**Background**
University laboratories, technical colleges and reception desks want a walking machine of a person's size that runs their own software. The product is a full-size, two-legged humanoid robot with two hands and an open, ring-shaped head. People work beside it, push it and let it make mistakes.

**Goals**
- 40 driven axes in legs, arms, hands and head.
- An adult's height, 1.5 to 1.9 m. It passes an 800 mm doorway with its arms down and palms turned in.
- Mass no more than 60 kg.
- It stands on one leg with the knee slightly bent, holds a crouch with both knees at a right angle, and can shift its weight to the tip of its foot.
- Its legs give way under a push or a hard step and don't break.
- It holds 1 kg in each hand with the arm stretched out level, and reaches at least 700 mm from shoulder to fingertip.
- It sees, hears and speaks, and computes on board.
- It runs for 1.8 hours from a 48 V battery at a mean draw of 350 W. The battery comes out from behind while the robot hangs.

**Constraints**
- 100 a year. A premium product: performance and easy repair come before price.
- Indoors, dry, on level floors.
- When switched off it hangs from a laboratory hoist with two hooks.
- A stop button on the robot cuts every drive.
- Users' own grippers replace the hand, with four M3 screws on a 31.5 mm circle.
- The maker is a precision milling and turning shop that assembles its own machines. It can't cut gears or wind motors, and can pay for six mould tools at most.

The designer's answer:

**What the legs have to hold**

The weights of the parts add up to an estimated 69 kg, so I size the legs for that and not for the 60 kg target.

- One leg, knee slightly bent: the knee stands 346 × sin 18° = 107 mm ahead of the ankle. With 64.6 kg balanced over the ankle, that is 634 N × 0.107 m = 68 N m.
- Crouch at a right angle: the knee lies 220 mm from the line between hip and ankle. Each leg carries 30 kg, so 294 N × 0.22 m = 65 N m.
- Hip roll on one leg: 69 × 9.81 × 0.087 m = 59 N m, since the hips are 174 mm apart.
- Weight on the toe's edge, 148 mm ahead of the ankle: 69 × 9.81 × 0.148 = 100 N m.

The arm weighs about 7.4 kg. With its mass centre taken at the elbow, and 1 kg held 0.68 m out, the shoulder needs 20.6 + 6.7 = about 27 N m.

**One joint layout, five sizes**

Forty axes divide into 6 for each leg, 7 for each arm, 6 for each hand and 2 for the neck. The 22 heavy ones share one module: bought frameless motor, bought reducer, crossed roller bearing, two encoders and a driver board round a hollow centre. Diameters are 120, 100, 84, 74 and 62 mm. We turn the housings, with bearing seat and ring seat bored in one chucking.

The choice is the gearing. Strain wave sets at 100:1 are compact, but the rotor's inertia is felt at the output by the square of the ratio. A planetary set at 36.6:1 cuts that by (100/36.6)² = 7.5, so a hard step can turn the motor back. All leg joints and the shoulder's pitch axis therefore get planetary sets; the arm's other modules get strain wave sets.

The 120 module's motor gives 2.4 N m × 36.6 = 88 N m before losses. I rate it at 77, with 215 at the peak, and use it at hip roll and knee. The 100 module gives 45 and 125 N m for hip yaw, hip pitch and shoulder pitch. At the hip, 45 N m holds the 57 kg above one thigh with its mass centre 80 mm ahead of the axis. Yaw carries little steady weight.

**Keeping the knee's motor out of the knee**

A drive on the knee's own axis is simplest, but it would swing 284 mm from the hip's pitch axis. In the thigh it sits at 118 mm, with 5.8 times less inertia per kilogram. A link joins two 45 mm levers, so the knee gets the module's torque one to one.

The price is link force. At 215 N m it is 215 / (0.045 × sin 17.5°) = 15.9 kN at both ends of the knee's range, and 4.8 kN in the middle. The link therefore pulls between two bearings, the module's own and a needle bearing in the crank's far cheek. Its 14 mm steel pins stand in double shear at 52 MPa. Hard stops lie 1° past each end of the range, short of the link's dead centre.

The knee turns on two spherical plain bearings, which follow the tilt of the thigh's ears and need no setting.

**An ankle worked from the shin**

With one drive for each ankle axis, pitch alone would call for a 100 mm module down at the foot. Two 62 mm modules in the shin can share the work through rods: together for pitch, opposed for roll. The cranks are 35 mm long and the rods meet the foot 44 mm ahead of the ankle and 30 mm to each side. That gives 35 N m rated and 100 at the peak in pitch, 23 and 65 in roll. The foot's edge, some 50 mm out, needs 34 N m in roll.

With the foot level, each rod carries 100 / (2 × 0.044) = 1.14 kN. The long one, a 9 × 2 mm steel tube on 261 mm centres, buckles near 8.9 kN.

**Arms and hands**

Shoulder pitch has 45 N m for the 27 it needs. Shoulder roll has 28, with 57 at the peak, so it is the tight one. Elbow and arm twist have 16 N m; with about 3 kg of forearm and hand at 0.2 m and the load at 0.395 m they need about 10. Forearm twist has 5.4 N m and needs about 2 with the wrist bent. The two wrist axes use bought 40 mm actuators of 4 N m; hand and load ask for 1.6 × 9.81 × 0.161 = 2.5. The same actuators move the neck, where a 1.2 kg head needs under 1 N m.

The joints' ranges alone don't keep the hands off the legs. A hanging hand meets the knee's drive when the arm swings some 7° inward, and the thumb meets the loom's bracket there when the forearm turns far round. The motion computer must therefore work out the gap between hand and leg from the joint angles and stop the arm at 20 mm. That isn't in the model yet and has to be tried.

Finger motors in the forearm would need tendons across both wrist axes. I put a small screw actuator for each finger in the palm. At 200 N on a 6.5 mm lever it gives 200 × 6.5 × cos 42.5° = 0.96 N m, about 10 N at the fingertip. The screw locks itself, so a grip holds without current. The cost is speed: 60° a second. The thumb bends with the same actuator and swings on a small servo of 0.4 N m, 1 at the peak.

**A torso built round the battery**

Milled 8 mm plates form a box. Both hip roll modules sit in its rear plate, and each hip has a second bearing in front. The battery stands on the deck, with computers, power board and contactor on a tray above. There is no waist, which saves a heavy joint. Depth cameras look out of brow and chest, a lidar sits in the head, the cameras have microphones, and speakers lie behind the chest grilles.

**What gets a mould and what doesn't**

At 100 a year, castings would need a tool for each structural shape, so limbs and frame are milled: 7075 in legs, pelvis and most of the arms, 6061 in the torso's inner plates. The five large torso shells in PC-ABS earn moulds; they are pulled front or back, with draft and 2.5 mm walls. Fifteen smaller cover and head shapes are sintered in PA12, which needs no tools.

**Cables that live with the joints**

Each arm's cable runs from plug to plug, through the hollow shafts from the shoulder's roll joint down. The two 10 mm looms to each hip's pitch and knee drives hang free between clips and bow forward. They want a bend radius of 35 mm. With all three hip axes at their ends I estimate 37 and just under 35, so the tighter loom's bow must be lengthened.

**Assembly and service**

Modules are built and closed on the bench. Hip roll modules, cradles and yokes go onto the rear plate, then come the frame, shoulders, head and electronics. Finished legs bolt under their yokes; the covers follow, then the arms. Plugs let a leg drive be changed without rewiring. Four cover screws, two M5 screws and the power plug free the battery.

**Check against the brief**

- 40 axes: met, 12 + 14 + 12 + 2.
- Height: met, 1.66 m in the slightly bent stance and 1.69 m straight, within 1.5 to 1.9 m.
- Doorway: met, 688 mm over the elbows for 800.
- 60 kg: missed, about 69 kg. I know no cheap way to shed 9 kg: will the buyer take the robot at 69, with the leg guards on top?
- One-leg stand and crouch: met on torque, 68 and 65 N m against 77. Heating is to be tested.
- Weight to the foot's tip: missed at the very tip. With both hands loaded it takes 71 × 9.81 × 0.148 = 103 N m against a peak of 100. The ankle holds 35 / 697 N = 50 mm ahead continuously. A foot and toe sole that end 125 mm ahead of the ankle would take 71 × 9.81 × 0.125 = 87 N m and leave something for the leg guards, but cost 23 mm of footing in front. Whether the robot still catches a push and a long step on that has to be tried first.
- Legs that give way: to be tested.
- 1 kg at full stretch: to be tested; by the sum it takes 27 of the shoulder roll's 28 N m.
- Reach: met, 793 mm against 700.
- Seeing, hearing, speaking and computing: met, with two depth cameras and their microphones, a lidar, three speakers and two computers.
- Running time: met by sum with a new pack, 48 × 15 / 350 = 2.06 hours against 1.8.
- Battery from behind: met, the 184 mm pack leaves through a 188 mm gap in the rear plate.
- Hoist: met, two eye bolts rated at 140 kg each carry the 69 kg.
- Stop button: met; it opens the contactor that feeds every drive.
- Gripper circle: met, four M3 screws on 31.5 mm hold the hand.
- Indoor use: met; dry rooms allow the open vents, level floors the flat soles.
- Safe to work beside: missed; the legs are uncovered. Soft guards must keep hands out of the folding knees and the ankle rods, at some cost in weight. Their cut and fixing have to be worked out on a moving leg. At full bend the upper ankle drive dips into the thigh's open back; that it doesn't catch the guard there is to be tested.
- Moulds: met, five of six. Gears and motors are bought.
- Price: not costed.
- Easy repair: not shown; a knee drive comes out only with the thigh opened, and the time for that is to be measured.

One weak spot I don't accept, and a safe stop is missed until it's cured: no joint has a brake, so the stop button lets the robot collapse unless it hangs. Pressed, it must first have the drives lower the robot to the floor; a safety time relay then opens the contactor, whatever the computers do. The drives stay live that much longer. The relay's place and wiring have to be worked out. Whether the robot gets down from mid-step, and the delay that this needs, have to be found by test. With the motion computer dead it still falls, so untried software runs with the hoist hooked on. Whether the drivers can slow that fall by shorting their motors has to be worked out.

Weak spots still open: the knee module's roller bearing has an estimated safety of only 1.7 to 1.9 in the last 5° at each end; the drive's peak must be capped there, or the bearing grow. The lead over the wrist bends to about 3.3 diameters where I want 3.5, and needs a wider loop. At peak arm twist, about 90 N at the hand, the elbow yoke gives by an estimated 3.7 mm; if that is too much for the buyer, its leg must be made deeper.

The model that follows doesn't have the delayed stop, the leg guards or the shorter foot. All three hold up its release, and so do the watch on the gap between hand and leg, the longer loom bow, the open weak spots and the buyer's answer on the weight.

design.py (build123d, millimetres) builds the pieces and their assembly, and ends with product, the parts list, where each made piece names the folder of its shop programs. Its other words: bodies: what moves as one, the first standing still; joins: how the copies of a body hold; joints: a tree, each at 0 in the pose drawn; loops: pins that close a linkage; couples: gears, screws, belts and cables; cables: drawn only; order: each copy with the way it comes from, and how far; show: about six seconds of the product at work; yearly: how many are made in a year; spec: the ratings, loads, sizes and flows of such a product; drives: what moves each axis; tools: tool points with their payload; balances: it walks, flies, swims or balances. Part 1 of 5:

FILE: design.py
"""Full-size humanoid with a ring head: 40 driven axes. +x is its left, -y its front.

Limb pieces are drawn for the left side, in the straight stance, about the axis that carries them."""

import math
from bisect import bisect
from collections import defaultdict
from contextlib import contextmanager
from dataclasses import dataclass, replace
from functools import cache
from itertools import accumulate

from build123d import *


# ---------------------------------------------------------------- skeleton
HIP_X, HIP_Z = 87, 804
HIP_DROP, THIGH, SHIN, ANKLE_Z = 140, 284, 346, 56
SHOULDER_X, SHOULDER_Z = 290, 1282
SHOULDER_HUB = 184  # pitch drive's flange, from the middle
TWIST_DROP, UPPER_ARM, ELBOW_AHEAD = 88, 284, 20
FOREARM_SEAM, FOREARM, WRIST_DROP, HAND_DROP = 124, 234, 21, 60
NECK_Y, NECK_RISE = 10, 41

RANGES = {  # degrees from the straight stance
    "hip roll": (-37, 40), "hip yaw": (-75, 75), "hip pitch": (-50, 110), "knee": (-5, 140),
    "ankle pitch": (-30, 52), "ankle roll": (-28, 28),
    "shoulder pitch": (-170, 170), "shoulder roll": (-30, 95), "arm twist": (-170, 170), "elbow": (-1, 118),
    "forearm twist": (-170, 170), "wrist pitch": (-45, 45), "wrist yaw": (-30, 30),
    "neck yaw": (-45, 45), "neck pitch": (-23, 23),
    "index": (0, 85), "middle": (0, 85), "ring": (0, 85), "little": (0, 85), "thumb swing": (0, 85), "thumb bend": (0, 55)}
STANCE = {1: {"hip roll": -0.5, "hip pitch": 11, "knee": 28.9, "ankle pitch": 17.9, "ankle roll": 0.5},
          -1: {"hip roll": -2.5, "hip pitch": 11, "knee": 28.5, "ankle pitch": 17.5, "ankle roll": 2.5}}
STRIDE = {"hip roll": 8, "hip yaw": 8, "hip pitch": 48, "knee": 80, "ankle pitch": 32, "ankle roll": -8, "shoulder pitch": -20, "elbow": 20}
POSE = {
    1: {**STANCE[1], "shoulder roll": 0.5, "arm twist": 6, "wrist pitch": -4, "thumb swing": 28, "thumb bend": 48, "index": 6, "middle": 5, "ring": 8, "little": 16},
    -1: {**STANCE[-1], "shoulder roll": -1, "arm twist": -4, "forearm twist": -84, "wrist yaw": 9, "thumb swing": 30, "thumb bend": 3, "index": 5, "middle": 5, "ring": 5, "little": 5},
    0: {}}

# ---------------------------------------------------------------- standard parts
CAP_HEAD = {2: (3.8, 1.5), 2.5: (4.5, 2), 3: (5.5, 2.5), 4: (7, 3), 5: (8.5, 4), 6: (10, 5)}  # ISO 4762: head, key
CLEAR = {2: 2.4, 2.5: 2.9, 3: 3.4, 4: 4.5, 5: 5.5, 6: 6.6}  # ISO 273 medium
CLOSE = {4: 4.3, 5: 5.3}  # ISO 273 fine
COUNTERBORE = {2: 4.4, 2.5: 5.2, 3: 6.2, 4: 7.5, 5: 9.5}
PITCH = {2: 0.4, 2.5: 0.45, 3: 0.5, 4: 0.7, 5: 0.8, 6: 1, 8: 1.25, 16: 1}
BEARINGS = {"6801": (12, 21, 5), "6803": (17, 26, 5), "6804": (20, 32, 7), "6808": (40, 52, 7)}
SHOULDER_SCREWS = {"6": (6, 6, 5, 9.5, 10, 4.5), "6x10": (6, 10, 4, 6, 10, 2.5), "8": (8, 16, 6, 11, 13, 5.5)}  # after ISO 7379, the 6x10 with a low head: shoulder, its length, thread, its length, head, its height
COUNTERSUNK = {3: (6.72, 2), 6: (13.44, 4)}  # ISO 10642: head, key
COUNTERSINK, SPACER = COUNTERSUNK[3][0], 20  # the covers' screws; stock spacer sleeve
SET_SCREW, DOG, GROOVE = 6, 1, 3  # ISO 4028 M4: length, dog point; the pin's groove that takes it
SLIP, TIGHT, BOND, LEAD = 0.04, 0.03, 0.06, 0.4  # off a spigot, on a pressed pin, for a glue line; lead-in chamfer
SNUG, END_PLAY = 0.01, 0.05  # on a rolling bearing's seat; beside a flanged bush
FLOAT, CLAMP_GAP, PIN_FIT = 0.2, 0.2, 0.02  # behind a bearing that doesn't locate; left open for each bearing that screws clamp, which may be 0.12 narrow; reamed under or over a dowel
PIN_ROOM, BEARING_PLAY = 0.1, 0.5  # over pins that are set in retaining compound; beside a bearing that slides on its journal
PIN_SEAT, PIN_EYE = 1.95, 2.05  # reamed for the hands' pins
SERVO_D, SERVO_L, SERVO_OUT, SERVO_PCD, SERVO_HUB_PCD = 40, 46, 48, 30, 18  # wrist and neck actuator
KNEE_BORE, KNEE_OD, KNEE_BALL, KNEE_INNER_W, KNEE_OUTER_W = 17, 30, 25, 14, 10  # ISO 12240-1 spherical plain bearing GE 17
NEEDLE_BORE, NEEDLE_OD, NEEDLE_W, NEEDLE_D, NEEDLE_WALL, NEEDLE_SEAT = 30, 37, 20, 2.5, 1, 25  # ISO 3245 drawn cup HK3020; the bore of its inner ring
NEEDLES = 31
CLIPS = {9: (13, 5.03, 283), 6: (11.5, 4, 275)}  # DIN 3016 P-clips by bore: from the cable to the screw, rubber on the lower leg, degrees of it round the loop
CLIP_W, CLIP_T, CLIP_LINER, CLIP_RIM, CLIP_LEGS, CLIP_SQUEEZE = 12, 0.8, 1.5, 1.2, 1.8, 1  # band; rubber inside it and over its edges; both legs; the bore is so much under the cable


# ---------------------------------------------------------------- joint modules, inside
@dataclass(frozen=True)
class Module:
    """A joint module along z. Its housing seats on the link at z = 0, the hub faces +z."""
    d: int
    screw: int
    bolts: int
    pcd: float
    plate: int  # the link's wall under the mounting screws
    spigot: int
    hub: int
    hub_pcd: int
    pilot: int
    carrier_screw: float
    carrier_pcd: float
    roller: tuple  # crossed roller bearing: bore, outside, width
    gear: tuple  # the reducer's room: the bore in which its output turns, length
    motor: tuple  # outside, stack, length over windings, air gap diameter, rotor bore
    bearing: str
    tube: tuple  # outside, wall
    web: float
    room: float  # over the board
    board: int
    board_screw: float
    tie_screw: int
    ties: int
    drive_pin: int  # on the reducer's output
    lead_hole: float  # in the end shield
    rows: int = 1  # roller bearings side by side
    longer: int = 0  # the reducer, against the plain module's
    flange: int = 0  # on a fixed ring that is clamped between the two housings

    size = property(lambda m: f"{m.d} long" if m.stretch else str(m.d))
    stretch = property(lambda m: (m.rows - 1) * m.roller[2] + m.longer)
    clamp_gap = property(lambda m: m.rows * CLAMP_GAP)
    spacer_lip = property(lambda m: SPACER_LIP * (m.gear[0] > m.roller[1]))  # reaches in to a bearing that is smaller than the output ring
    tube_d = property(lambda m: m.tube[0] - TUBE_GROUND)
    slip = property(lambda m: SLIP * (2 if m.d > 90 else 1))  # off what sits in the gear housing
    out = property(lambda m: m.plate + 1)
    z_roller = property(lambda m: -LIP - m.rows * m.roller[2])
    z_tube = property(lambda m: m.z_roller + TUBE_SEAT)
    z_gear = property(lambda m: m.z_roller - m.gear[1])
    z_step = property(lambda m: (m.z_roller - OUTPUT_WEB + m.z_gear) / 2)  # between the planets' two steps
    z_sun = property(lambda m: m.z_roller - OUTPUT_WEB - 0.5 - m.longer)
    z_web = property(lambda m: m.z_gear - m.web)
    z_stack = property(lambda m: m.z_web - 1 - (m.motor[2] - m.motor[1]) / 2)
    z_shield = property(lambda m: m.z_web - m.motor[2] - 2)
    z_board = property(lambda m: m.z_shield - m.web - ENCODER_ROOM)
    z_end = property(lambda m: m.z_board - BOARD_T - m.room - CAP_T)
    z_tie = property(lambda m: m.z_end + m.tie_screw)
    mounts = property(lambda m: circle(m.pcd, m.bolts))
    outputs = property(lambda m: circle(m.hub_pcd, m.bolts) if m.bolts > 6 else circle(m.hub_pcd, 6, 0))
    clock = property(lambda m: [(0, -m.hub_pcd / 2)])  # the dowel that gives the joint its zero
    carriers = property(lambda m: circle(m.carrier_pcd, m.ties, 90))
    drive_pins = property(lambda m: circle(m.carrier_pcd, m.ties, 90 + 180 / m.ties))
    tie_points = property(lambda m: circle(m.pcd, m.ties, 45 if m.ties == 4 else 90))
    ring_pins = property(lambda m: circle((m.gear[0] + m.motor[0]) / 2 - 1, 6, 0))
    dowels = property(lambda m: circle(m.pcd, 28, 45)[3::14] if m.ties == 4 else circle(m.pcd, 2, 0))
    lightening = property(lambda m: [p for k, p in enumerate(circle(m.pcd, 28, 45)) if k % 7 and p not in m.dowels])
    dowel_half = property(lambda m: m.tie_screw + 2)
    z_dowel = property(lambda m: m.z_gear - SPIGOT_H + m.flange + m.dowel_half)
    lead = property(lambda m: 5 if m.board > 60 else 2.4)  # the stator's three wires in a sleeve
    lead_ys = property(lambda m: (-m.motor[3] / 2 - 2, (PHASE_INSET if m.board > 60 else 5) - m.board / 2))  # on the winding, on the board
    board_points = property(lambda m: circle(m.board - 7, 2, 0))
    plug_y = property(lambda m: m.board / 2 - 4 if m.d == 120 else 12)
    z_lying = property(lambda m: m.z_board - BOARD_T - PLUG_T / 2)


LIP, SPIGOT_H, ENCODER_ROOM, BOARD_T, CAP_T, SEAL_CORD = 2, 2, 4, 1.6, 1.5, 1.5
PLUG_W, PLUG_T, PLUG_PIN, PLUG_PINS = 14, 7, 2.2, (-4.4, 0.6)
PLUG_NOSE, ANGLED_GRIP, STRAIGHT_GRIP = (12, 5, 4), 8, 24  # what enters the socket; what stands out of it
LATCH_ARM, LATCH_BARB, LATCH_W = (0.9, 14), 0.5, 2  # a straight plug's two latches: thickness and length, barb, its width
ONWARD_Y, ONWARD_L = 28, 16  # the large driver's pads for the ankles' tail, and the free strip from there toward the hollow shaft
OUTPUT_WEB, SPACER_LIP, SPACER_COLLAR, GEAR_PLAY = 7, 2.5, 4, 0.6
HUB_DOWEL, TUBE_SEAT, TUBE_GROUND, MAGNET_LIP = (4, 10), 12, 0.1, 0.3
HUB_DOWEL_HOLE = HUB_DOWEL[0] + PIN_FIT
RING_PIN, FLAT, MAGNET_DROP, MOTOR_TRACK, OUTPUT_TRACK = 3, 0.5, 2.1, 8, 3  # the encoders' sensors lie so far outside shaft and tube
OUTPUT_DROP, TRACK_W, OUTPUT_RIM = 2.5, 3, 0.5  # the output's magnet comes nearer the board; the motor's track; the output's magnet reaches so far past its sensor
PHASE_PITCH, PHASE_INSET, PHASE_HOLE = 19, 9.6, 2
M120 = Module(120, 5, 8, 110, 8, 94, 84, 72, 56, 5, 42, (60, 90, 13), (85, 20), (100, 15, 27, 75, 62), "6803", (12, 1), 3, 7.4, 98, 2.5, 4, 4, 5, 8.5)
M100 = Module(100, 4, 8, 92.5, 7, 82, 74, 62, 48, 5, 34, (50, 80, 13), (73, 18), (85, 13, 24, 63, 51), "6803", (12, 1), 3, 7.4, 83, 2.5, 4, 4, 5, 8.5)
M84 = Module(84, 3, 6, 77, 6, 62, 54, 46, 34, 4, 24, (35, 60, 10), (52, 14), (70, 10, 19, 51, 41), "6801", (8, 0.5), 2.5, 4.4, 49, 2, 3, 3, 4, 9.5)
M74 = Module(74, 3, 6, 67, 6, 57, 50, 42, 30, 4, 20, (30, 55, 10), (45, 13), (60, 10, 19, 43, 33), "6801", (8, 0.5), 2.5, 4.4, 49, 2, 3, 3, 4, 6.5)
M62 = Module(62, 3, 4, 56, 6, 44, 37, 30, 23, 2.5, 15.5, (25, 41, 8), (36, 15), (50, 14, 22, 35, 26), "6801", (8, 0.5), 2.5, 4.4, 49, 2, 3, 3, 3, 5.5)
M62_LONG = replace(M62, rows=2, gear=(47, 23), longer=8, flange=4)  # for the ankles: a pair of bearings, matched in width, for the overhung crank, and a planetary set that fills the housing
# Module; teeth of the sun, the planets' two steps, the fixed ring and the output ring. Behind the output ring's roots stand 3.6, 3.1 and 1.75 of steel.
TEETH, PLANETS = {120: (0.8, 30, 35, 29, 100, 94), 100: (0.7, 33, 32, 27, 97, 92), 62: (0.6, 28, 22, 19, 72, 69)}, 5

# ---------------------------------------------------------------- torso frame, behind the covers
FRAME_X, FRAME_T, FRAME_FRONT, FRAME_BACK = 108, 8, -78, 66  # inner faces
FRAME_OUT = FRAME_X + FRAME_T
DECK_Z, BEAM_Z, EYE_X, EYE_BOSS = 886, 1370, 104, 10
DECK_SCREWS = [(y, DECK_Z + FRAME_T / 2) for y in (-55, -6, 43)]
TRAY_SCREWS = [(0, 1090), (0, 1190)]
CHEST_SCREWS = [(FRAME_FRONT + FRAME_T / 2, z) for z in (1195, 1225)]
BEAM_SCREWS = [(s * (FRAME_X + FRAME_T / 2), y) for s in (1, -1) for y in (-19, 37)]
FRONT_SCREWS = [(x, DECK_Z + FRAME_T / 2) for x in (-45, -10, 10, 45)] + [(s * (FRAME_X + FRAME_T / 2), z) for s in (1, -1) for z in range(912, 985, 18)]
REAR_SCREWS = [(x, DECK_Z + FRAME_T / 2) for x in (-80, -30, 30, 80)] + [(s * (FRAME_X + FRAME_T / 2), z) for s in (1, -1) for z in (910, 970)]
BRACKET_SCREWS = [(-14, 70), (14, 70)]
SOCKET_PCD = 119
LOOM_D, LOOM_CLIP_Z, LOOM_LANES = 10, 951, {13: -1, 29: 1}  # the legs' looms on the side plate: y, and on which side each clip's screw lies
LOOM_BOW, LOOM_PITCH = [(134, -98, 868), (168, -96, 770)], 12  # corners of the inner loom's bow, and the outer loom's step from it
LOOM_PARTING = (108, -26, -82)  # where the inner loom leaves the outer, from the hip
BATTERY, BATTERY_SOCKET, BATTERY_LEAD = (184, 124, 150), (0, 50), 8
BATTERY_SCREWS = [(101, 940), (-101, 940)]
AI_Z, MOTION_Z, COMPUTER_PITCH = 1135, 1285, 90
AI_CASE, MOTION_CASE = (110, 58, 22), (112, 38, 8)  # side, height, fins
POWER_BOARD, POWER_Z, POWER_LIFT = (190, 110), 1135, 8
CONTACTOR, CONTACTOR_Z, CONTACTOR_PITCH, POLE_X = (40, 58), 1216, 50, 9
TERMINALS, TERMINAL_H = {"BAT": (-POLE_X, 13), "CONTACTOR": (-POLE_X, 30), "DRIVES": (POLE_X, 30), "GND": (POLE_X, -36)}, 7  # M5 studs, on the power board
OUTLET_X, OUTLET_PITCH, OUTLET_TOP = 72, 13, BOARD_T + M100.room + CAP_T + STRAIGHT_GRIP
LIMB_FUSES = {"hip pitch": (-3.5, 20), "knee": (-2.5, 30), "hip yaw": (-1.5, 20), "hip roll": (-0.5, 20), "arm": (2.5, 10), "shoulder pitch": (3.5, 15)}  # row, amps
OUTLETS = {side + name: (s * OUTLET_X, row * OUTLET_PITCH, amps) for s, side in ((-1, "left "), (1, "right ")) for name, (row, amps) in LIMB_FUSES.items()} | {"neck": (OUTLET_X, 1.5 * OUTLET_PITCH, 5)}
SOCKETS = {"AI": (-40, 47), "MOTION": (24, 47), "fans": (41, 49), "coil": (-16, 49), "charge": (-75, 18),
           "CAN": (-38, -24), "power button": (32, -20), "stop button": (-3, -10)}  # first pins
POWER_POSTS = [(s * x, s * z) for s in (1, -1) for x, z in ((88, 39), (88, 0), (88, -39), (42, 0), (0, 49))]
IMU_Y, IMU_PITCH = -64, 34
CAMERA, CAMERA_PITCH, CAMERA_Z = (90, 25, 25), 45, 1246
NECK_WAYS, NECK_WAY_D, CAMERA_WAY_D = [(0, NECK_Y), (0, NECK_Y + 25)], 12, 16  # for cables
SPEAKERS = [(x, 1331) for x in (-49, 0, 49)]
SHIELD_POSTS, FLANK_POST, SKIRT_POSTS = [(38, 985), (75, 1205)], (78, 985), [(-63, 953), (-48, 1061)]
FLANK_SCREWS, BACK_SCREWS, HATCH_SCREWS = [(-54, 1175, 35)], [(54, 1125, 35), (60, 1200, 35)], [(55, 956, 30), (36, 1089, 35)]  # y, z, standoff
FANS, FAN_PITCH, FAN_T, FAN_BORE, FAN_Y = [(34, 1265), (-34, 1265)], 50, 15, 57, 119
PANEL_Y, PANEL_Z, PANEL_PITCH, PANEL_HOLE = 136, 1150, 42, 16.2

# ---------------------------------------------------------------- skin: rows of z, x0, x1, y0, y1, fullness
WALL, ARM_WALL, SEAM, DRAFT, SKIN_DRAFT = 2.5, 2, 0.3, 0.6, 2
TORSO = [(922, -150, 150, -110, 146, 4.2), (1000, -153, 153, -121, 148, 4), (1100, -156, 156, -131, 147, 3.7), (1200, -159, 159, -136, 143, 3.4),
         (1260, -160, 160, -134, 138, 3.2), (1320, -160, 160, -121, 126, 3.2), (1360, -153, 153, -100, 108, 3.2), (1386, -135, 135, -72, 84, 3.2), (1402, -104, 104, -34, 48, 3)]
SHIELD = [(57, 939, 28), (95, 1085, 400), (132, 1190, 150), (139, 1350, 100), (139, 1420)]  # half outlines: x, z, corner radius
BIB = [(82, 1264, 28), (106, 1340, 150), (112, 1430)]
BIB_DEPTH = 6
FLANK = [(67, 926, 30), (127, 1085, 60), (165, 1128, 10), (187.5, 1128), (187.5, 1420)]
SKIRT = [(119, 900), (119, 1005, 80), (140, 1070, 60), (162, 1097), (200, 1097), (200, 900)]
SKIRT_Z, ARM_LEAD_Z = 1098, 1198
COLLAR = [(172, 125), (146, 158), (128, 172), (122, 188)]  # diameter, x
NECK_OPENING, EYE_OPENING = [(71, -67, 46), (74, 0), (71, 71, 50)], [(11, -19.5, 10), (12, 0), (11, 19.5, 10)]
NECK = [(1379, -71, 71, -65, 69, 2.6), (1388, -58, 58, -50, 62, 2.4), (1398, -43, 43, -34, 52, 2.2), (1410, -34, 34, -24, 44, 2), (1425, -31, 31, -21, 41, 2)]
SKULL = [(100, -70, 70, -78, 76, 2.7), (125, -76, 76, -86, 88, 2.7), (150, -75, 75, -86, 88, 2.6), (172, -64, 64, -76, 74, 2.4), (188, -43, 43, -58, 50, 2.2), (197, -12, 12, -22, 12, 2)]
FACE = [(0, 9), (30, 20), (54, 58), (68, 110), (67, 150), (46, 178), (0, 187)]  # half of the ring's outline: x, z
FACE_SWEEP = [(-86, 0), (-62, 110), (-66, 200)]  # its front, seen from the side: y, z
STRUT = [(4, 47, 63, -17, 17, 3), (45, 49, 63, -6, 26, 3), (85, 46, 63, -4, 36, 3), (115, 38, 62, -4, 44, 3), (146, 36, 60, 0, 44, 3)]
SHOULDER = [(-88.5, -44, 44, -50, 50, 2.7), (-70, -44, 44, -51, 51, 3), (-40, -46, 46, -52, 52, 3.5), (-5, -48, 48, -51, 51, 4)]
UPPER = [(-262, -43, 43, -44, 47, 3), (-225, -46, 46, -48, 49, 3), (-190, -47, 47, -50, 50, 2.8), (-140, -45, 45, -50, 50, 2.7), (-89.5, -44, 44, -50, 50, 2.7)]
SCOOP = [(-60, -166), (-22, -176, 60), (22, -232, 60), (30, -270), (-60, -270)]
GUARD = [(-250, -35, 35, -46, 34, 3.4), (-220, -39, 39, -38, 38, 3), (-190, -42, 42, -42, 42, 2.7), (-163, -42, 42, -46, 44, 2.6)]
ELBOW = [(-123.5, -41, 41, -25, 66, 3), (-95, -43, 43, -25, 66, 3), (-70, -46, 46, -23, 65, 3.2), (-45, -50, 50, -26, 62, 3.8), (-8, -51, 51, -40, 45, 4)]
LOWER = [(-232, -46, 46, -36, 36, 3.4), (-190, -47, 47, -40, 40, 3.2), (-150, -46, 46, -41, 41, 3), (-124.5, -46, 46, -40, 40, 3)]
PALM = [(-85, -41, 41, -10, 15, 4.5), (-70, -42, 42, -17, 17, 4.2), (-48, -43, 43, -22, 18, 4), (-28, -42, 42, -22, 18, 3.6), (-10, -35, 35, -22, 19, 2.8), (0, -26, 26, -22, 22, 2.3)]
THUMB = [(-54, -4, 14, -9, 9, 3), (-30, -7, 16, -11, 11, 2.8), (-8, -9, 17, -13, 13, 2.8), (9, -7, 11, -11, 11, 2.8)]
THUMB_TIP = [(-84, -10, 4, -7, 7, 2.4), (-70, -7, 10, -8, 8, 2.6), (-54, -4, 14, -9, 9, 3)]
BARREL_D, BARREL_HALF, CAP_HALF = 92, 36, 54
SHOULDER_POSTS = [(35, -82), (-35, -82)]
UPPER_POSTS, GUARD_POST = [(41.5, -120), (35, -198)], (11, -228)
UPPER_TIES = [(x, z) for x in (41, -41) for z in (-122, -152)]
LOWER_POSTS = [(15, -138), (-15, -138)]

# ---------------------------------------------------------------- legs
CRADLE_FLOOR, CRADLE_FRONT = -46, -68
ZERO_PIN = (0, -22)  # a 4 mm pin through bracket and cradle sets the hip roll's zero
YOKE_IN, YOKE_OUT, BRIDGE_H, TONGUE = 47, 61, 20, 12
BRIDGE_Z = CRADLE_FLOOR - 1
TONGUE_BOLTS = [((YOKE_IN + YOKE_OUT) / 2, BRIDGE_Z - z) for z in (5.5, 14.5)]
THIGH_HALF, THIGH_SPLIT, THIGH_GAP, THIGH_FRONT = 48, -12, 39, -54.5  # the last two are inner faces
EAR_IN, EAR_SEAT, EAR_RIB, EAR_OUT = 24, 28.5, 34, 43
KNEE_BEARING_X = EAR_SEAT + KNEE_OUTER_W / 2
KNEE_CAP_X = KNEE_BEARING_X + KNEE_INNER_W / 2
RETAINER_D, RETAINER_BORE, RETAINER_T, RETAINER_PCD = 46, 27, 2.5, 38
DRUM_DROP, DRUM_SEAT = 118, 13
THIGH_SCREWS = [(0, 58), (-52, -61), (52, -61), (-61, -191)]
THIGH_DOWELS = [(-41, -55), (41, -55)]
KNEE_LEVER, KNEE_LEAN, KNEE_LINK_X, KNEE_LINK_T, KNEE_EYE = 45, 22.5, -11, 12, 28
KNEE_PIN, KNEE_PIN_L, KNEE_PIN_TIGHT, KNEE_GROOVE = 14, 29, 7.3, 25.1  # pressed over its last stretch; the groove's middle, from its leading end
KNEE_HALF, KNEE_CAP_SPIGOT, KNEE_THREAD = EAR_IN - 1, 2, 13
CRANK_CHEEK, CRANK_BOSS, CRANK_BRIDGE = 15, 46, (-15.5, 16)  # the knee crank's far cheek, its bearing's boss, the corner of the bridge between the cheeks
KNEE_OVERRUN = 1  # degrees from each end of the knee's range to its hard stop
SHIN_BACK, FOLD_PAD = 14, (40, 64)  # folded, this stretch of the shin's back, below the knee, lands on a pad of each ear's rib
STRETCH_LUG = [(KNEE_EYE, 33, 2), (KNEE_EYE, 70), (70, 70), (70, 33)]  # stretched, the crank's back lands on this lug of the inner thigh, short of the link's dead centre
STUB_FOOT = 0.8 - THIGH_GAP  # the shoulder of the inner thigh's stub, on which the crank's far cheek runs
ANKLE_LEAD, ANKLE_TAIL = 7, 5  # the cable that flexes over the knee; the knee module's own tail, loose cores in a sleeve
TAIL_Y, TAIL_SOCKET_L, TAIL_LUG, TAIL_CLIP_Z = 40, 18, 11, -168  # the two meet on the inner thigh's wall, inside its open back
HIP_CLIP_X, KNEE_CLIP_Z, BRACKET_T, BRACKET_FOOT, BRACKET_HALF = 73, -25, 8, 5, 20  # each loom is clipped to the thigh right behind its plug
HIP_BRACKET_SCREWS, KNEE_BRACKET_SCREWS = [(8, -8), (-8, -8)], [(15.5, -53), (-15.5, -53)]
JOURNAL_END = YOKE_IN + BEARINGS["6808"][2] + BEARING_PLAY
ANKLE_DRIVES, SHIN_FRONT = (90, 154), -44
SHIN_CABLE, SHIN_WAY_D, SHIN_WAY_Y = (0, -47), 16, -29  # the ankle cable's plug passes this hole, and a slit grommet then grips the cable
ANKLE_CRANK, ROD_Y, ROD_FOOT, ROD_LENGTHS = 35, SHIN_FRONT - 23, (30, -44, -14), (261, 197)  # the long rod passes in front of the lower crank
ROD_END_W, ROD_END_L, ROD_IN, ROD_THREAD, ROD_TUBE = 16, 33, 10, 14, (9, 2)
ROD_SCREW, ROD_BALL, ROD_COLLAR = 6, 14.5, 13  # the collars are clamped so hard that they carry the bending
CROSS, CROSS_PILOT = (26, 46, 20), 6  # the roll screws' shoulders stand so deep in it
FOOT_TOP, SOLE_T = -32, 5
FOOT = [(36, -148, 26), (52, -105, 90), (46, -10, 200), (46, 77, 28)]
FOOT_ARCH = (-52, 32)
FOOT_SCREWS = [(x, y) for x in (13, -13) for y in (13, -13)]

# ---------------------------------------------------------------- arms, hands, head
NECK_TONGUE, NECK_BOLTS = (-60, -46, 8), [(-53, 9), (-53, -9)]
YOKE_LEG, YOKE_FOOT = 10, 14
ELBOW_PLATE, ELBOW_LEG_HALF, ELBOW_RIB_X, ELBOW_WEB_X = 10, 30, 25, 32  # the elbow yoke's plate on the hub; its leg is a channel round the twist module
ELBOW_TIERS, ELBOW_NECK = [(-123, 37, 33), (-100, 39, 33), (-68, 40.5, 37.5)], -54  # its back follows the cover: from z up, x in the middle, x at the edges; where the plate begins
ELBOW_GUSSET, ELBOW_WAY = (32, 39), [(19.5, -37), (23.5, -45)]  # the foot's side walls, from the forearm's axis; the cable's slot
ELBOW_POSTS = [(ELBOW_AHEAD + s * sum(ELBOW_GUSSET) / 2, -74) for s in (-1, 1)]
SPINE_HALF, SPINE_IN, SPINE_OUT, SPINE_TOP = 16, 37.5, 45.5, -TWIST_DROP - M74.out  # the upper arm's two spines, before and behind the twist module
SPINE_DOWELS = [(0, s * (SPINE_IN + SPINE_OUT) / 2) for s in (1, -1)]
SPINE_SCREWS = [(x, y) for x in (9, -9) for _, y in SPINE_DOWELS]
WRIST_DRIVE, WRIST_CRANK, WRIST_HALF, FORK_IN, FORK_OUT = 164, 16, 24, 34, 40
WRIST_BOSS = FORK_IN - 1 - END_PLAY
WRIST_PIN, WRIST_PILOT, WRIST_LINK_T, WRIST_EYE = 6, 4, 5, 13  # the link's shoulder screws stand so deep in close bores
HAND_PCD = 31.5  # ISO 9409-1-31.5 circle, with M3
KNUCKLE_Z, BONE, BONE_W, BONE_SLOT = -94, 46, 9.6, 3.4
FINGERS = {"index": (30, 44), "middle": (10, 54), "ring": (-10, 48), "little": (-30, 34)}  # across the palm, tip's length
LEVER, CURL = 6.5, 4.6  # the actuator's lever; the curl link's pins lie this far beside and over each axis
PUSHER, PUSHER_OFF, PUSHER_Z = (10, 42), 5.7, 12  # finger actuator: side and length, beside and behind the axis
PRINT_PLAY = 0.15  # a side, in sintered pockets
CRUSH, CRUSH_RIB, CRUSH_X = 0.4, 1.6, 3.6  # a finger actuator's pocket is so much longer than its case; the two round ribs that take this up, and their place
PALM_SPLIT = PUSHER_OFF + PUSHER[0] / 2
HAND_BOARD, HAND_BOARD_Y, HAND_BOARD_Z = (58, 20), 2, -21
HAND_SOCKETS = {"little": -22, "ring": -14, "thumb bend": -6, "middle": 6, "thumb swing": 14, "index": 22}  # along its lower edge
PALM_SCREWS, BOARD_SCREW = [(20, -72), (-20, -72)], [(0, HAND_BOARD_Z)]
PAD, PAD_FLOOR = (9, 15, 2), -7.7  # a fingertip's rubber: width, length, thickness; its bed
THUMB_AT, THUMB_REACH, THUMB_OPEN, THUMB_SERVO = (27, -10, -20), 22, 60, (12, 26, 13)  # servo: side, length, below the thumb's axis
THUMB_SHAFT, THUMB_JOURNAL, THUMB_PLATE_T, THUMB_LEAD_Z = (6, 4, 6), 6, 3, -4  # the servo's shaft: diameter, across its flats, their length; the root's upper pivot and its plate; the lead's way
HEAD_PLATE_Z, LIDAR_Y, BROW_Y, BROW_Z, BROW_WAY = 146, 14, -28, 154, (18, 54)
STRUT_SCREWS = [(48, 12), (48, 32)]
SKULL_POSTS = [(48, -12), (-48, -12), (0, 60)]
LIDAR_SCREWS = [(x, LIDAR_Y + y) for x in (24, -24) for y in (18, -18)]


# ================================================================ features, used inside BuildPart
CUT, KEEP = Mode.SUBTRACT, Mode.INTERSECT
PLANES = {"x": Plane.YZ, "y": Plane.XZ, "z": Plane.XY}
CENTRE = [(0, 0)]


def spot(axis, point, along):
    """A point of the sketch across that axis, in space."""
    u, v = point
    return Vector({"x": (along, u, v), "y": (u, along, v), "z": (u, v, along)}[axis])


def polar(radius, angle, about=(0, 0)):
    return about[0] + radius * math.cos(math.radians(angle)), about[1] + radius * math.sin(math.radians(angle))


def slope(angle):
    return math.tan(math.radians(angle))


def circle(pcd, count, start=None, about=(0, 0)):
    return [polar(pcd / 2, (180 / count if start is None else start) + k * 360 / count, about) for k in range(count)]


def grid(across, high, about=(0, 0)):
    return [(about[0] + s * across / 2, about[1] + t * high / 2) for s in (1, -1) for t in (1, -1)]


def shifted(points, by):
    return [(u + by[0], v + by[1], *rest) for u, v, *rest in points]


def swung(points, angle, about):
    """Corners of a piece that has turned by the angle about its origin, which lies at about."""
    return [(*polar(math.hypot(u, v), math.degrees(math.atan2(v, u)) + angle, about), *rest) for u, v, *rest in points]


def flipped(points):
    return [(-u, *rest) for u, *rest in points]


def both(half):
    """A symmetric outline from its right half."""
    return half + flipped([p for p in half if p[0]])[::-1]


def outline(corners, radius=0):
    """A sketch through corners (u, v) or (u, v, corner radius)."""
    if sum(a[0] * b[1] - a[1] * b[0] for a, b in zip(corners, corners[1:] + corners[:1])) < 0:
        corners = corners[::-1]
    points, ends, edges = [Vector(c[:2]) for c in corners], [], []
    for k, (here, (_, _, *own)) in enumerate(zip(points, corners)):
        r, back, on = own[0] if own else radius, (points[k - 1] - here).normalized(), (points[(k + 1) % len(points)] - here).normalized()
        tangent = r / math.tan(math.radians(back.get_angle(on)) / 2)
        ends.append((here + back * tangent, here + on * tangent))
        if r:
            edges.append(Edge.make_tangent_arc(ends[-1][0], -back, ends[-1][1]))
    with BuildSketch(mode=Mode.PRIVATE) as sketch:
        make_face(edges + [Edge.make_line(ends[k - 1][1], ends[k][0]) for k in range(len(ends))])
    return sketch.sketch


def panel(u0, u1, v0, v1, radius=0):
    return outline([(u0, v0), (u1, v0), (u1, v1), (u0, v1)], radius)


def disc(d, at=(0, 0)):
    with BuildSketch(mode=Mode.PRIVATE) as sketch:
        with Locations(at):
            Circle(d / 2)
    return sketch.sketch


def lever(a, da, b, db):
    """Two round ends and the tangents between them."""
    heading = math.degrees(math.atan2(b[1] - a[1], b[0] - a[0]))
    spread = math.degrees(math.acos((da - db) / 2 / math.dist(a, b)))
    with BuildSketch(mode=Mode.PRIVATE) as sketch:
        with BuildLine():
            near = ThreePointArc(*[polar(da / 2, heading + t, a) for t in (spread, 180, -spread)])
            far = ThreePointArc(*[polar(db / 2, heading + t, b) for t in (-spread, 0, spread)])
            Line(near @ 1, far @ 0)
            Line(far @ 1, near @ 0)
        make_face()
    return sketch.sketch


def blend(radius, *shapes):
    """Sketches joined, with a cutter's radius in the inside corners."""
    with BuildSketch(mode=Mode.PRIVATE) as sketch:
        for shape in shapes:
            add(shape)
        face = sketch.face()
        inside = [v for v in sketch.vertices() if sum(face.is_inside((*p, 0)) for p in circle(0.4, 36, 3, (v.X, v.Y))) > 19]
        fillet(inside, radius)
    return sketch.sketch


def prism(axis, sketch, a, b, mode=Mode.ADD):
    """Extrudes a sketch, or several, from a to b along the axis."""
    place = Location(spot(axis, (0, 0), min(a, b))) * PLANES[axis].location
    faces = [f.moved(place) for s in (sketch if isinstance(sketch, list) else [sketch]) for f in s.faces()]
    return extrude(faces, abs(b - a), dir=spot(axis, (0, 0), 1), mode=mode)


def drawn(sketch, a, b, mode=Mode.ADD):
    """Extrudes a sketch, or several, from y = a to y = b, narrowing by the mould's draft."""
    faces = [f.moved(Plane.XZ.offset(-a).location) for s in (sketch if isinstance(sketch, list) else [sketch]) for f in s.faces()]
    extrude([f if f.normal_at().Y * (b - a) > 0 else -f for f in faces], abs(b - a), taper=DRAFT, mode=mode)


def bosses(axis, points, d, a, b):
    prism(axis, [disc(d, p) for p in points], a, b)


def holes(axis, points, d, a, b):
    prism(axis, [disc(d, p) for p in points], a, b, CUT)


def screw_holes(axis, points, size, far, seat, mouth):
    """Clearance holes from far to the head's seat, counterbored from there to the mouth."""
    holes(axis, points, CLEAR[size], far, seat)
    holes(axis, points, COUNTERBORE[size], seat, mouth)


def seat(axis, point, d, mouth, floor):
    """A bore that takes a spigot, pin or bearing, with its lead-in."""
    holes(axis, [point], d, mouth, floor)
    inward = Plane(spot(axis, point, mouth), z_dir=spot(axis, (0, 0), floor - mouth))
    add(Solid.make_cone(d / 2 + 0.3, d / 2, 0.3, inward), mode=CUT)


def turned(profile, mode=Mode.ADD, at=Location()):
    """Revolves corners (diameter, z) or (diameter, z, chamfer) about z."""
    corners = []
    for before, (d, z, *edge), after in zip(profile[-1:] + profile[:-1], profile, profile[1:] + profile[:1]):
        here = Vector(d / 2, 0, z)
        corners += [here + (Vector(p[0] / 2, 0, p[1]) - here).normalized() * edge[0] for p in (before, after)] if edge else [here]
    revolve(Face(Wire.make_polygon(corners)).moved(at), Axis.Z.located(at), mode=mode)


def facing(way, at=(0, 0, 0), spin=0):
    """A place whose z points along "+x", "-y" and so on."""
    return Plane(at, (0, 1, 0) if way[1] == "x" else (1, 0, 0), heading(way)).location * Rot(0, 0, spin)


def heading(way):
    return spot(way[1], (0, 0), int(way[0] + "1")) if isinstance(way, str) else Vector(way)


def module_seat(m, way, point, face, lead_in=True):
    """A link's wall takes a module's housing: spigot bore and counterbored bolt circle."""
    axis, s = way[1], int(way[0] + "1")
    if lead_in:
        seat(axis, point, m.spigot, face, face + s * m.plate)
    else:  # no tool reaches that side; the spigot's own chamfer leads in
        holes(axis, [point], m.spigot, face, face + s * m.plate)
    screw_holes(axis, shifted(m.mounts, point), m.screw, face, face + s * (m.plate - m.screw), face + s * m.plate)


def hub_seat(m, way, point, face, thick, bore, sunk=True):
    """A link bolts to a module's hub: pilot recess, cable bore, dowel hole and bolt circle."""
    axis, s = way[1], int(way[0] + "1")
    seat(axis, point, m.pilot, face, face + s * (SPIGOT_H + 0.3))
    holes(axis, [point], bore, face, face + s * thick)
    holes(axis, shifted(m.clock, point), HUB_DOWEL_HOLE, face, face + s * thick)
    holes(axis, shifted(m.outputs, point), CLEAR[m.screw], face, face + s * thick)
    if sunk:
        holes(axis, shifted(m.outputs, point), COUNTERBORE[m.screw], face + s * 4, face + s * thick)


def mirrored(piece):
    with BuildPart() as other:
        add(piece)
        mirror(about=Plane.YZ, mode=Mode.REPLACE)
    return other.part


def sleeve(bore, d, z0, z1):
    with BuildPart() as ring:
        turned([(bore, z0), (d, z0), (d, z1), (bore, z1)])
    return ring.part


# ================================================================ sculpted bodies
def cross_section(z, x0, x1, y0, y1, fullness, draft):
    """The outline at height z. Fullness 2 is an ellipse, 6 nearly square. With draft, its sides lean in from y = 0."""
    x, y, edges = (x0 + x1) / 2, 0 if draft else (y0 + y1) / 2, []
    for deep in (y1 - y, y0 - y):
        turns = [k * math.pi / 400 for k in range(401)]
        rise = [math.sin(t) ** (2 / fullness) if 0 < k < 400 else 0 for k, t in enumerate(turns)]
        fine = [(x + (x1 - x - abs(deep) * r * slope(draft)) * math.copysign(abs(math.cos(t)) ** (2 / fullness), math.cos(t)), y + deep * r, z) for t, r in zip(turns, rise)]
        run = [0, *accumulate(math.dist(a, b) for a, b in zip(fine, fine[1:]))]
        marks = [(bisect(run, s := run[-1] * k / 12) - 1, s) for k in range(1, 12)]
        between = [Vector(fine[i]) + (Vector(fine[i + 1]) - Vector(fine[i])) * ((s - run[i]) / (run[i + 1] - run[i])) for i, s in marks]
        ways = [Vector(-slope(draft), math.copysign(1, way * deep), 0) * run[-1] / 12 for way in (1, -1)]
        edges.append(Edge.make_spline([Vector(fine[0]), *between, Vector(fine[-1])], ways, parameters=list(range(13)), scale=False))
    return Wire(edges)


def even(rows):
    """Rows at even steps, on curves that pass through the given ones and never overshoot them."""
    steps = [math.hypot(b[0] - a[0], max(abs(v - u) for u, v in zip(a[1:5], b[1:5]))) for a, b in zip(rows, rows[1:])]
    rates = [[(v - u) / h for u, v in zip(a, b)] for a, b, h in zip(rows, rows[1:], steps)]
    slopes = [rates[0], *([2 * p * q / (p + q) if p * q > 0 else 0 for p, q in zip(a, b)] for a, b in zip(rates, rates[1:])), rates[-1]]
    out, count = [], max(round(sum(steps) / 22), 12)
    for i in range(count):
        s, k = i * sum(steps) / (count - 1), 0
        while k < len(steps) - 1 and s > steps[k]:
            s, k = s - steps[k], k + 1
        t, h = s / steps[k], steps[k]
        out.append([(1 + 2 * t) * (1 - t) ** 2 * a + t * (1 - t) ** 2 * h * p + t * t * (3 - 2 * t) * b + t * t * (t - 1) * h * q
                    for a, b, p, q in zip(rows[k], rows[k + 1], slopes[k], slopes[k + 1])])
    return out


def body(rows, wall=0, closed=False, draft=0):
    """A smooth solid through the rows. With a wall: the room inside it, open below, and above unless closed."""
    if wall:
        near = [(rows[max(k - 1, 0)], rows[min(k + 1, len(rows) - 1)]) for k in range(len(rows))]
        rows = [[r[0], *(r[i] + wall * math.hypot(1, (b[i] - a[i]) / (b[0] - a[0])) * (1 if i % 2 else -1) for i in range(1, 5)), r[5]] for r, (a, b) in zip(rows, near)]
        rows[0][0] -= wall / 2
        rows[-1][0] += -wall if closed else wall / 2
    return lofted(tuple(map(tuple, rows)), draft)


@cache
def lofted(rows, draft):
    return Solid.make_loft([cross_section(*r, draft) for r in even(rows)])


def posts(axis, points, d, a, b, within):
    """Screw bosses that grow from a until they meet a shell."""
    for p in points:
        post = Solid.make_cylinder(d / 2, abs(b - a), Plane(spot(axis, p, a), z_dir=spot(axis, (0, 0), b - a)))
        add(post & within)


# ================================================================ standard parts
def hex_socket(key, top, deep):
    prism("z", outline(circle(key / math.cos(math.pi / 6), 6)), top - deep, top, CUT)


def make_cap_screw(d, length):
    head, key = CAP_HEAD[d]
    with BuildPart() as screw:
        turned([(0, -length), (d, -length), (d, 0), (head, 0), (head, d), (0, d)])
        hex_socket(key, d, 0.55 * d)
    return screw.part


def make_tapping_screw(d, length):
    with BuildPart() as screw:
        turned([(0, -length), (0.2 * d, -length), (d, 0.8 * d - length), (d, 0), (1.9 * d, 0), (1.9 * d, 0.48 * d), (1.25 * d, 0.83 * d), (0, 0.83 * d)])
        prism("z", [panel(-d / 2, d / 2, -0.3, 0.3), panel(-0.3, 0.3, -d / 2, d / 2)], 0.4 * d, d, CUT)
    return screw.part


def make_shoulder_screw(size):
    d, length, thread, reach, head, high = SHOULDER_SCREWS[size]
    with BuildPart() as screw:
        turned([(0, -reach), (thread, -reach), (thread, 0), (d - SLIP, 0), (d - SLIP, length), (head, length), (head, length + high, LEAD), (0, length + high)])
        hex_socket(d / 2, length + high, 0.6 * high)
    return screw.part


def bearing_ring(bore, outside, width, outer):
    section = outside - bore
    return sleeve(bore + 0.36 * section, outside, 0, width) if outer else sleeve(bore, bore + 0.32 * section, 0, width)


def make_knee_bearing_outer_ring():
    with BuildPart() as ring:
        turned([(0, -KNEE_OUTER_W / 2), (KNEE_OD, -KNEE_OUTER_W / 2, LEAD), (KNEE_OD, KNEE_OUTER_W / 2, LEAD), (0, KNEE_OUTER_W / 2)])
        Sphere(KNEE_BALL / 2 + 0.03, mode=CUT)
    return ring.part


def make_knee_bearing_inner_ring():
    with BuildPart() as ring:
        Sphere(KNEE_BALL / 2)
        Cylinder(KNEE_OD / 2, KNEE_INNER_W, mode=KEEP)
        Cylinder(KNEE_BORE / 2, KNEE_INNER_W, mode=CUT)
    return ring.part


def make_needle_cup():
    with BuildPart() as cup:
        Cylinder(NEEDLE_OD / 2, NEEDLE_W)
        fillet(cup.edges().filter_by(GeomType.CIRCLE), 0.8 * NEEDLE_WALL)  # drawn and rolled over
        Cylinder(NEEDLE_OD / 2 - NEEDLE_WALL, NEEDLE_W - 2 * NEEDLE_WALL, mode=CUT)
        Cylinder(NEEDLE_BORE / 2 + 0.2 * NEEDLE_D, NEEDLE_W, mode=CUT)  # the lips keep the cage in
    return Pos(0, 0, NEEDLE_W / 2) * cup.part


def make_needle_cage():
    middle, room = (NEEDLE_BORE + NEEDLE_D) / 2, NEEDLE_W - 2 * NEEDLE_WALL
    with BuildPart() as cage:
        Cylinder(middle + 0.25 * NEEDLE_D, room - 0.2)
        Cylinder(middle - 0.2 * NEEDLE_D, room, mode=CUT)
        with PolarLocations(middle, NEEDLES):
            Cylinder(NEEDLE_D / 2 - 0.01, room - 0.4 * NEEDLE_D - 0.6)
    return Pos(0, 0, NEEDLE_W / 2) * cage.part


def make_needle_inner_ring():
    with BuildPart() as ring:
        turned([(NEEDLE_SEAT, 0, LEAD), (NEEDLE_BORE, 0, 0.8), (NEEDLE_BORE, NEEDLE_W, 0.8), (NEEDLE_SEAT, NEEDLE_W, LEAD)])
    return ring.part


def make_bush(bore, length, flange=0):
    """ISO 3547 wrapped bush; its flange, if any, lies from z = 0 to 1."""
    with BuildPart() as bush:
        turned([(bore, 0), *([(flange, 0), (flange, 1), (bore + 2, 1)] if flange else [(bore + 2, 0)]), (bore + 2, length), (bore, length)])
    return bush.part


def make_dowel(d, length):
    with BuildPart() as pin:
        turned([(0, 0), (d, 0, d / 10), (d, length, d / 10), (0, length)])
    return pin.part


def hexagon(flats, bore, z0, z1):
    with BuildPart() as nut:
        prism("z", outline(circle(flats / math.cos(math.pi / 6), 6, 0)), z0, z1)
        holes("z", CENTRE, bore, z0, z1)
    return nut.part


def make_jam_nut():
    return hexagon(10, ROD_SCREW, 0, 3)


def make_lock_nut():
    """ISO 7040 M5."""
    with BuildPart() as nut:
        add(hexagon(8, 5, 0, 6.2))
        turned([(0, 0), (7.99, 0), (9.25, 0.5), (9.25, 4.2), (7.99, 4.7), (7.5, 4.7), (6.4, 6.2), (0, 6.2)], mode=KEEP)
    return nut.part


def make_panel_nut():
    return hexagon(19, 16, -WALL - 3, -WALL)


def make_insert():
    return sleeve(3, 4, -6, 0)


def make_board_spacer():
    return sleeve(3.2, 6, 0, POWER_LIFT)


def make_grommet(hole, long=FRAME_T, bore=None):
    bore = bore or hole - 2
    with BuildPart() as grommet:
        turned([(bore, -long), (hole + SLIP, -long, LEAD), (hole + SLIP, 0), (hole + 3, 0), (hole + 3, 1.5), (bore, 1.5, LEAD)])
    return grommet.part


def clip_height(d):
    """Of a cable's axis over the face that its clip lies on."""
    return (d - CLIP_SQUEEZE) / 2 + CLIP_LINER + CLIP_T

def make_clip_band(bore):
    """Lies on z = 0; the cable runs along y, and the screw stands at +x."""
    screw, loop, bend = CLIPS[bore][0], bore / 2 + CLIP_LINER + CLIP_T / 2, 1.5 + CLIP_T / 2
    end, axis, upper = screw + CLIP_W / 2, loop + CLIP_T / 2, CLIP_LEGS - CLIP_T / 2
    fall = math.degrees(math.asin((axis - upper - bend) / (loop + bend)))
    knee = polar(loop + bend, -fall, (0, axis))
    with BuildPart() as band:
        with BuildLine(Plane.XZ) as path:
            Line((end, CLIP_T / 2), (0, CLIP_T / 2))
            CenterArc((0, axis), loop, -90, -270 - fall)
            CenterArc(knee, bend, 180 - fall, 90 + fall)
            Line((knee[0], upper), (end, upper))
        with BuildSketch(facing("-x", (end, 0, CLIP_T / 2))):
            Rectangle(CLIP_W, CLIP_T)
        sweep(path=path.line)
        holes("z", [(screw, 0)], CLOSE[5], 0, CLIP_LEGS)
        fillet(band.edges().filter_by(Axis.Z).group_by(Axis.X)[-1], 0.4 * CLIP_W)
    return band.part


def make_clip_liner(bore):
    _, run, arc = CLIPS[bore]
    with BuildPart() as liner:
        with BuildSketch(Plane.YZ) as channel:  # it grips the band's edges
            add(panel(-CLIP_W / 2 - CLIP_RIM, CLIP_W / 2 + CLIP_RIM, -0.8, CLIP_T + CLIP_LINER))
            with Locations((0, CLIP_T / 2)):
                Rectangle(CLIP_W + 0.1, CLIP_T + 0.1, mode=CUT)
            add(panel(2 - CLIP_W / 2, CLIP_W / 2 - 2, -1, 0), mode=CUT)
        extrude(amount=run)
        revolve(channel.sketch, axis=Axis((0, 0, clip_height(bore + CLIP_SQUEEZE)), (0, 1, 0)), revolution_arc=arc)
        split(bisect_by=Plane.XY)  # the screw presses the lips flat on the face below
    return liner.part


def make_spacer(long):
    return sleeve(3.2, 8, 0, long)


def make_standoff(long):
    with BuildPart() as standoff:
        prism("z", outline(circle(5.5 / math.cos(math.pi / 6), 6)), 0, long)
        bosses("z", CENTRE, 3, -6, 0)
        holes("z", CENTRE, 3, long - 8, long)
    return standoff.part


def make_countersunk_screw(d, length):
    head, key = COUNTERSUNK[d]
    with BuildPart() as screw:
        turned([(0, -length), (d, -length), (d, (d - head) / 2), (head, 0), (0, 0)])
        hex_socket(key, 0, 0.65 * key)
    return screw.part


def make_rod_end():
    with BuildPart() as end:
        bosses("z", CENTRE, 19, -3, 3)
        turned([(0, 8), (5.8, 8), (5.8, 12.9), (ROD_SCREW, 13), (ROD_SCREW, ROD_END_L, 0.5), (0, ROD_END_L)], at=facing("-y"))
        Sphere(ROD_BALL / 2 + 0.03, mode=CUT)
    return end.part


def make_rod_end_ball():
    half = ROD_END_W / 2
    collar = [(8, half - 2), (ROD_COLLAR, half - 0.5), (ROD_COLLAR, half), (0, half)]
    with BuildPart() as ball:
        Sphere(ROD_BALL / 2)
        turned(collar + [(d, -z) for d, z in collar[::-1]])
        holes("z", CENTRE, ROD_SCREW + 0.05, -half, half)
    return ball.part


def make_servo_case():
    with BuildPart() as case:
        turned([(0, 0), (SERVO_D, 0, 0.5), (SERVO_D, SERVO_L, 1), (26.1, SERVO_L), (26.1, SERVO_L - 7), (0, SERVO_L - 7)])
        holes("z", circle(SERVO_PCD, 4), 3, 0, 8)
        prism("z", panel(-4.5, 4.5, -3, 3), 0, 4, CUT)  # keyed bus sockets
        for s in (1, -1):
            prism("y", panel(-4.5, 4.5, FORK_IN - 3, FORK_IN + 3), s * 17, s * SERVO_D, CUT)
    return case.part


def make_servo_output():
    with BuildPart() as flange:
        bosses("z", CENTRE, 26, SERVO_L - 7, SERVO_OUT)
        holes("z", circle(SERVO_HUB_PCD, 4), 3, SERVO_OUT - 7, SERVO_OUT)
    return flange.part


# ================================================================ joint modules, inside
def tie_length(m):
    """The stock length that reaches from the cap 1.5 diameters or more into the gear housing."""
    return 5 * math.ceil((m.z_gear - SPIGOT_H + m.flange - m.z_tie + 1.5 * m.tie_screw) / 5)


def lighten(m, a, b):
    """The large modules' thick wall is drilled out between the tie screws."""
    if m.ties == 4:
        holes("z", m.lightening, (m.d - m.motor[0]) / 2 - 2.7, a, b)


def gear_housing(m):
    rear, ring, step = m.z_gear - SPIGOT_H + m.flange + m.clamp_gap, m.motor[0], m.z_roller + m.clamp_gap + 0.1
    with BuildPart() as housing:
        turned([(m.hub + 0.6, SPIGOT_H, LEAD), (m.spigot - 2 * SLIP, SPIGOT_H, LEAD), (m.spigot - 2 * SLIP, 0), (m.d, 0, LEAD), (m.d, rear, LEAD), (ring, rear, LEAD),
                (ring, step), (m.roller[1] - SNUG, step, LEAD), (m.roller[1] - SNUG, -LIP), (m.hub + 0.6, -LIP)])
        holes("z", m.mounts, m.screw, -2 * m.screw - 3.5, 0)
        holes("z", m.tie_points, m.tie_screw, rear, m.z_tie + tie_length(m) + 3)
        holes("z", m.dowels, m.tie_screw - PIN_FIT, rear, m.z_dowel)
        lighten(m, rear, m.z_roller - 4)
    return housing.part


def output_hub(m):
    """Carries the next link. The pins of the reducer's output drive it, and its screws clamp the bearing's inner ring between the two."""
    land, groove, end, way = m.roller[0] + 4.5, m.hub - 2, m.z_roller + m.clamp_gap, m.tube[0] - 2 * m.tube[1]
    dish = [(way, m.z_tube + 2, 1), (m.pilot - 4, m.z_tube + 2), (m.pilot - 4, m.out + SPIGOT_H)] if m.ties == 4 else [(way, m.out + SPIGOT_H, 1)]
    with BuildPart() as hub:
        turned([*dish, (m.pilot - SLIP, m.out + SPIGOT_H, LEAD), (m.pilot - SLIP, m.out), (m.hub, m.out, LEAD),
                (m.hub, 1.4), (groove, 1.4), (groove, -0.6), (m.hub, -0.6), (m.hub, 0.4 - LIP), (land, 0.4 - LIP), (land, -LIP),
                (m.roller[0] + SNUG, -LIP), (m.roller[0] + SNUG, end, LEAD), (m.tube_d + PIN_FIT, end, LEAD), (m.tube_d + PIN_FIT, m.z_tube), (way, m.z_tube)])
        holes("z", m.clock, HUB_DOWEL[0] - PIN_FIT, m.out - HUB_DOWEL[1] / 2, m.out)
        holes("z", m.drive_pins, m.drive_pin + PIN_FIT, end, m.z_roller + 7)
        holes("z", m.outputs, m.screw, -LIP, m.out)
        screw_holes("z", m.carriers, m.carrier_screw, m.z_roller, m.z_roller + 10, m.out + SPIGOT_H)
    return hub.part


def motor_housing(m):
    _, outside, width = BEARINGS[m.bearing]
    stator, rear, boss = m.motor[0], m.z_shield - SPIGOT_H, m.z_gear - 1 - width
    with BuildPart() as housing:
        turned([(outside - 3, m.z_gear), (stator - m.slip, m.z_gear, LEAD), (stator - m.slip, m.z_gear - SPIGOT_H), (m.d, m.z_gear - SPIGOT_H, LEAD), (m.d, rear, LEAD),
                (stator, rear, LEAD), (stator, m.z_stack), (stator - 2.4, m.z_stack), (stator - 2.4, m.z_web), (outside + 3.5, m.z_web), (outside + 3.5, boss),
                (outside - SNUG, boss, LEAD), (outside - SNUG, m.z_gear - 1), (outside - 3, m.z_gear - 1)])
        holes("z", m.tie_points, CLEAR[m.tie_screw], rear, m.z_gear)
        for p in m.ring_pins:  # the spigot alone centres the housing; pins and dowels are set in retaining compound
            seat("z", p, RING_PIN + PIN_ROOM, m.z_gear, m.z_web)
        for p in m.dowels:
            seat("z", p, m.tie_screw + PIN_ROOM, m.z_gear - SPIGOT_H, m.z_gear - SPIGOT_H - m.dowel_half - 1)
        lighten(m, rear, m.z_gear)
    return housing.part


def end_shield(m):
    _, outside, width = BEARINGS[m.bearing]
    pilot, recess, (coil, pad) = m.motor[0] - 2 * SLIP, m.board - 13, m.lead_ys
    with BuildPart() as shield:
        turned([(outside - SNUG, m.z_shield + width, LEAD), (outside + 3.5, m.z_shield + width), (outside + 3.5, m.z_shield), (pilot, m.z_shield, LEAD), (pilot, m.z_shield - SPIGOT_H),
                (m.d, m.z_shield - SPIGOT_H, LEAD), (m.d, m.z_board + 1.5, LEAD), (pilot, m.z_board + 1.5), (pilot, m.z_board, LEAD), (recess - 1, m.z_board),
                (recess - 1, m.z_shield - m.web), (outside - 2.5, m.z_shield - m.web), (outside - 2.5, m.z_shield - FLOAT), (outside - SNUG, m.z_shield - FLOAT)])
        with BuildSketch(Plane.XY.offset(m.z_board)) as relief:  # under the board's solder joints
            Circle(max(m.board / 2 - 1.5, 2 - coil))
            Rectangle(recess, m.d, mode=KEEP)
            fillet([v for v in relief.vertices() if abs(v.Y) > 1], 4.5)
        extrude(amount=2, mode=CUT)
        holes("z", m.tie_points, CLEAR[m.tie_screw], m.z_board, m.z_shield)
        holes("z", m.board_points, m.board_screw, m.z_board, m.z_shield)
        holes("z", [(0, (coil + pad) / 2)], m.lead_hole, m.z_board, m.z_shield)
    return shield.part


def module_cap(m):
    rim, floor, crown = m.z_board + 1.5, m.z_end + CAP_T, m.pcd - CAP_HEAD[m.tie_screw][0] - 1.5
    with BuildPart() as cap:
        turned([(m.tube[0], m.z_end, 0.6), (crown, m.z_end, 0.8), (crown, m.z_tie), (m.d, m.z_tie, 0.8), (m.d, rim, LEAD), (m.motor[0], rim, LEAD),
                (m.motor[0], m.z_tie + 1.2), (crown - 2.4, m.z_tie + 1.2), (crown - 2.4, floor), (m.tube[0], floor)])
        holes("z", m.tie_points, CLEAR[m.tie_screw], m.z_end, rim)
        if m.plug_y > 20:  # the plug leaves through the rim
            prism("z", panel(-PLUG_W / 2 - 0.5, PLUG_W / 2 + 0.5, m.plug_y, m.d), floor, rim, CUT)
        else:
            prism("z", panel(-PLUG_W / 2 - 1.2, PLUG_W / 2 + 1.2, m.plug_y - PLUG_T / 2 - 1, m.plug_y + PLUG_T / 2 + 1, 2.5), m.z_end, floor, CUT)
    return cap.part


def rotor_shaft(m):
    journal, width = BEARINGS[m.bearing][0] + SNUG, BEARINGS[m.bearing][2]
    bore, drum, front, rear = m.tube[0] + 1, m.motor[4] - BOND, m.z_sun, m.z_shield - m.web
    shoulder, drum_end = m.z_gear - 1 - width, m.z_shield + width + 0.6
    with BuildPart() as shaft:
        turned([(bore, front), (journal, front, LEAD), (journal, shoulder), (journal + 2.5, shoulder), (journal + 2.5, m.z_stack + 0.9), (drum + 2, m.z_stack + 0.9),
                (drum + 2, m.z_stack), (drum, m.z_stack), (drum, drum_end, LEAD), (journal + 2.5, drum_end), (journal + 2.5, m.z_shield + width),
                (journal, m.z_shield + width), (journal, rear, LEAD), (bore, rear)])
        prism("z", [panel(s * (journal / 2 - FLAT), s * journal, -journal, journal) for s in (1, -1)], m.z_gear + 0.5, front, CUT)  # the flats drive the reducer's input
        if drum > 40:
            holes("z", circle((drum + journal) / 2 + 1, 8 if drum > 60 else 6), min(round(drum / 4), 13), rear, front)
    return shaft.part


def ring_spacer(m):
    """Lies round a planetary set's output ring. Through it the fixed ring clamps the roller bearing."""
    outside, bore, race = m.motor[0] - m.slip, m.gear[0], m.roller[1]
    if m.spacer_lip:
        front = [(bore, m.z_roller - m.spacer_lip), (race - 6, m.z_roller - m.spacer_lip), (race - 6, m.z_roller), (outside, m.z_roller, LEAD)]
    else:
        front = [(bore, m.z_roller), (race, m.z_roller), (race, m.z_step + SPACER_COLLAR), (outside, m.z_step + SPACER_COLLAR, LEAD)]
    with BuildPart() as spacer:
        turned([*front, (outside, m.z_step), (bore, m.z_step, LEAD)])
    return spacer.part


def cable_tube(m):
    """Ground outside; it stands on a shoulder in the hub and carries the output's magnet."""
    return sleeve(m.tube[0] - 2 * m.tube[1], m.tube_d, m.z_shield - m.web - MAGNET_DROP + MAGNET_LIP, m.z_tube)


def driver_board(m):
    with BuildPart() as board:
        bosses("z", CENTRE, m.board, 0, BOARD_T)
        holes("z", CENTRE, m.tube[0] - 1, 0, BOARD_T)
        holes("z", m.board_points, m.board_screw + 0.2, 0, BOARD_T)
        holes("z", [(x, m.plug_y) for x in PLUG_PINS], PLUG_PIN, 0, BOARD_T)
        if m.plug_y > 20:
            holes("z", [(x, ONWARD_Y) for x in PLUG_PINS], PLUG_PIN, 0, BOARD_T)
        if m.board > 60:  # the motor's leads
            holes("z", [(k * PHASE_PITCH, PHASE_INSET - m.board / 2) for k in (-1, 0, 1)], PHASE_HOLE, 0, BOARD_T)
    return board.part


def make_stator(m):
    outside, stack, length, gap, _ = m.motor
    top, low, coil = m.z_stack, m.z_stack - stack, (length - stack) / 2
    with BuildPart() as stator:
        turned([(gap, top), (gap + 2.6, top), (gap + 2.6, top + coil, 1), (outside - 4, top + coil, 1), (outside - 4, top), (outside - BOND, top),
                (outside - BOND, low), (outside - 4, low), (outside - 4, low - coil, 1), (gap + 2.6, low - coil, 1), (gap + 2.6, low), (gap, low)])
    return stator.part


def make_rotor(m):
    return sleeve(m.motor[4], m.motor[3] - 1.2, m.z_stack - m.motor[1] - 1, m.z_stack)


def make_circular_spline(m):
    # in one with its spacer ring
    with BuildPart() as ring:
        turned([(m.gear[0], m.z_roller), (m.motor[0] - m.slip, m.z_roller, LEAD), (m.motor[0] - m.slip, m.z_gear), (m.gear[0], m.z_gear)])
        bosses("z", m.ring_pins, RING_PIN, m.z_web, m.z_gear)
    return ring.part


def pitch_circles(m):
    size, sun, _, _, fixed, _ = TEETH[m.d]
    return size * sun, size * fixed
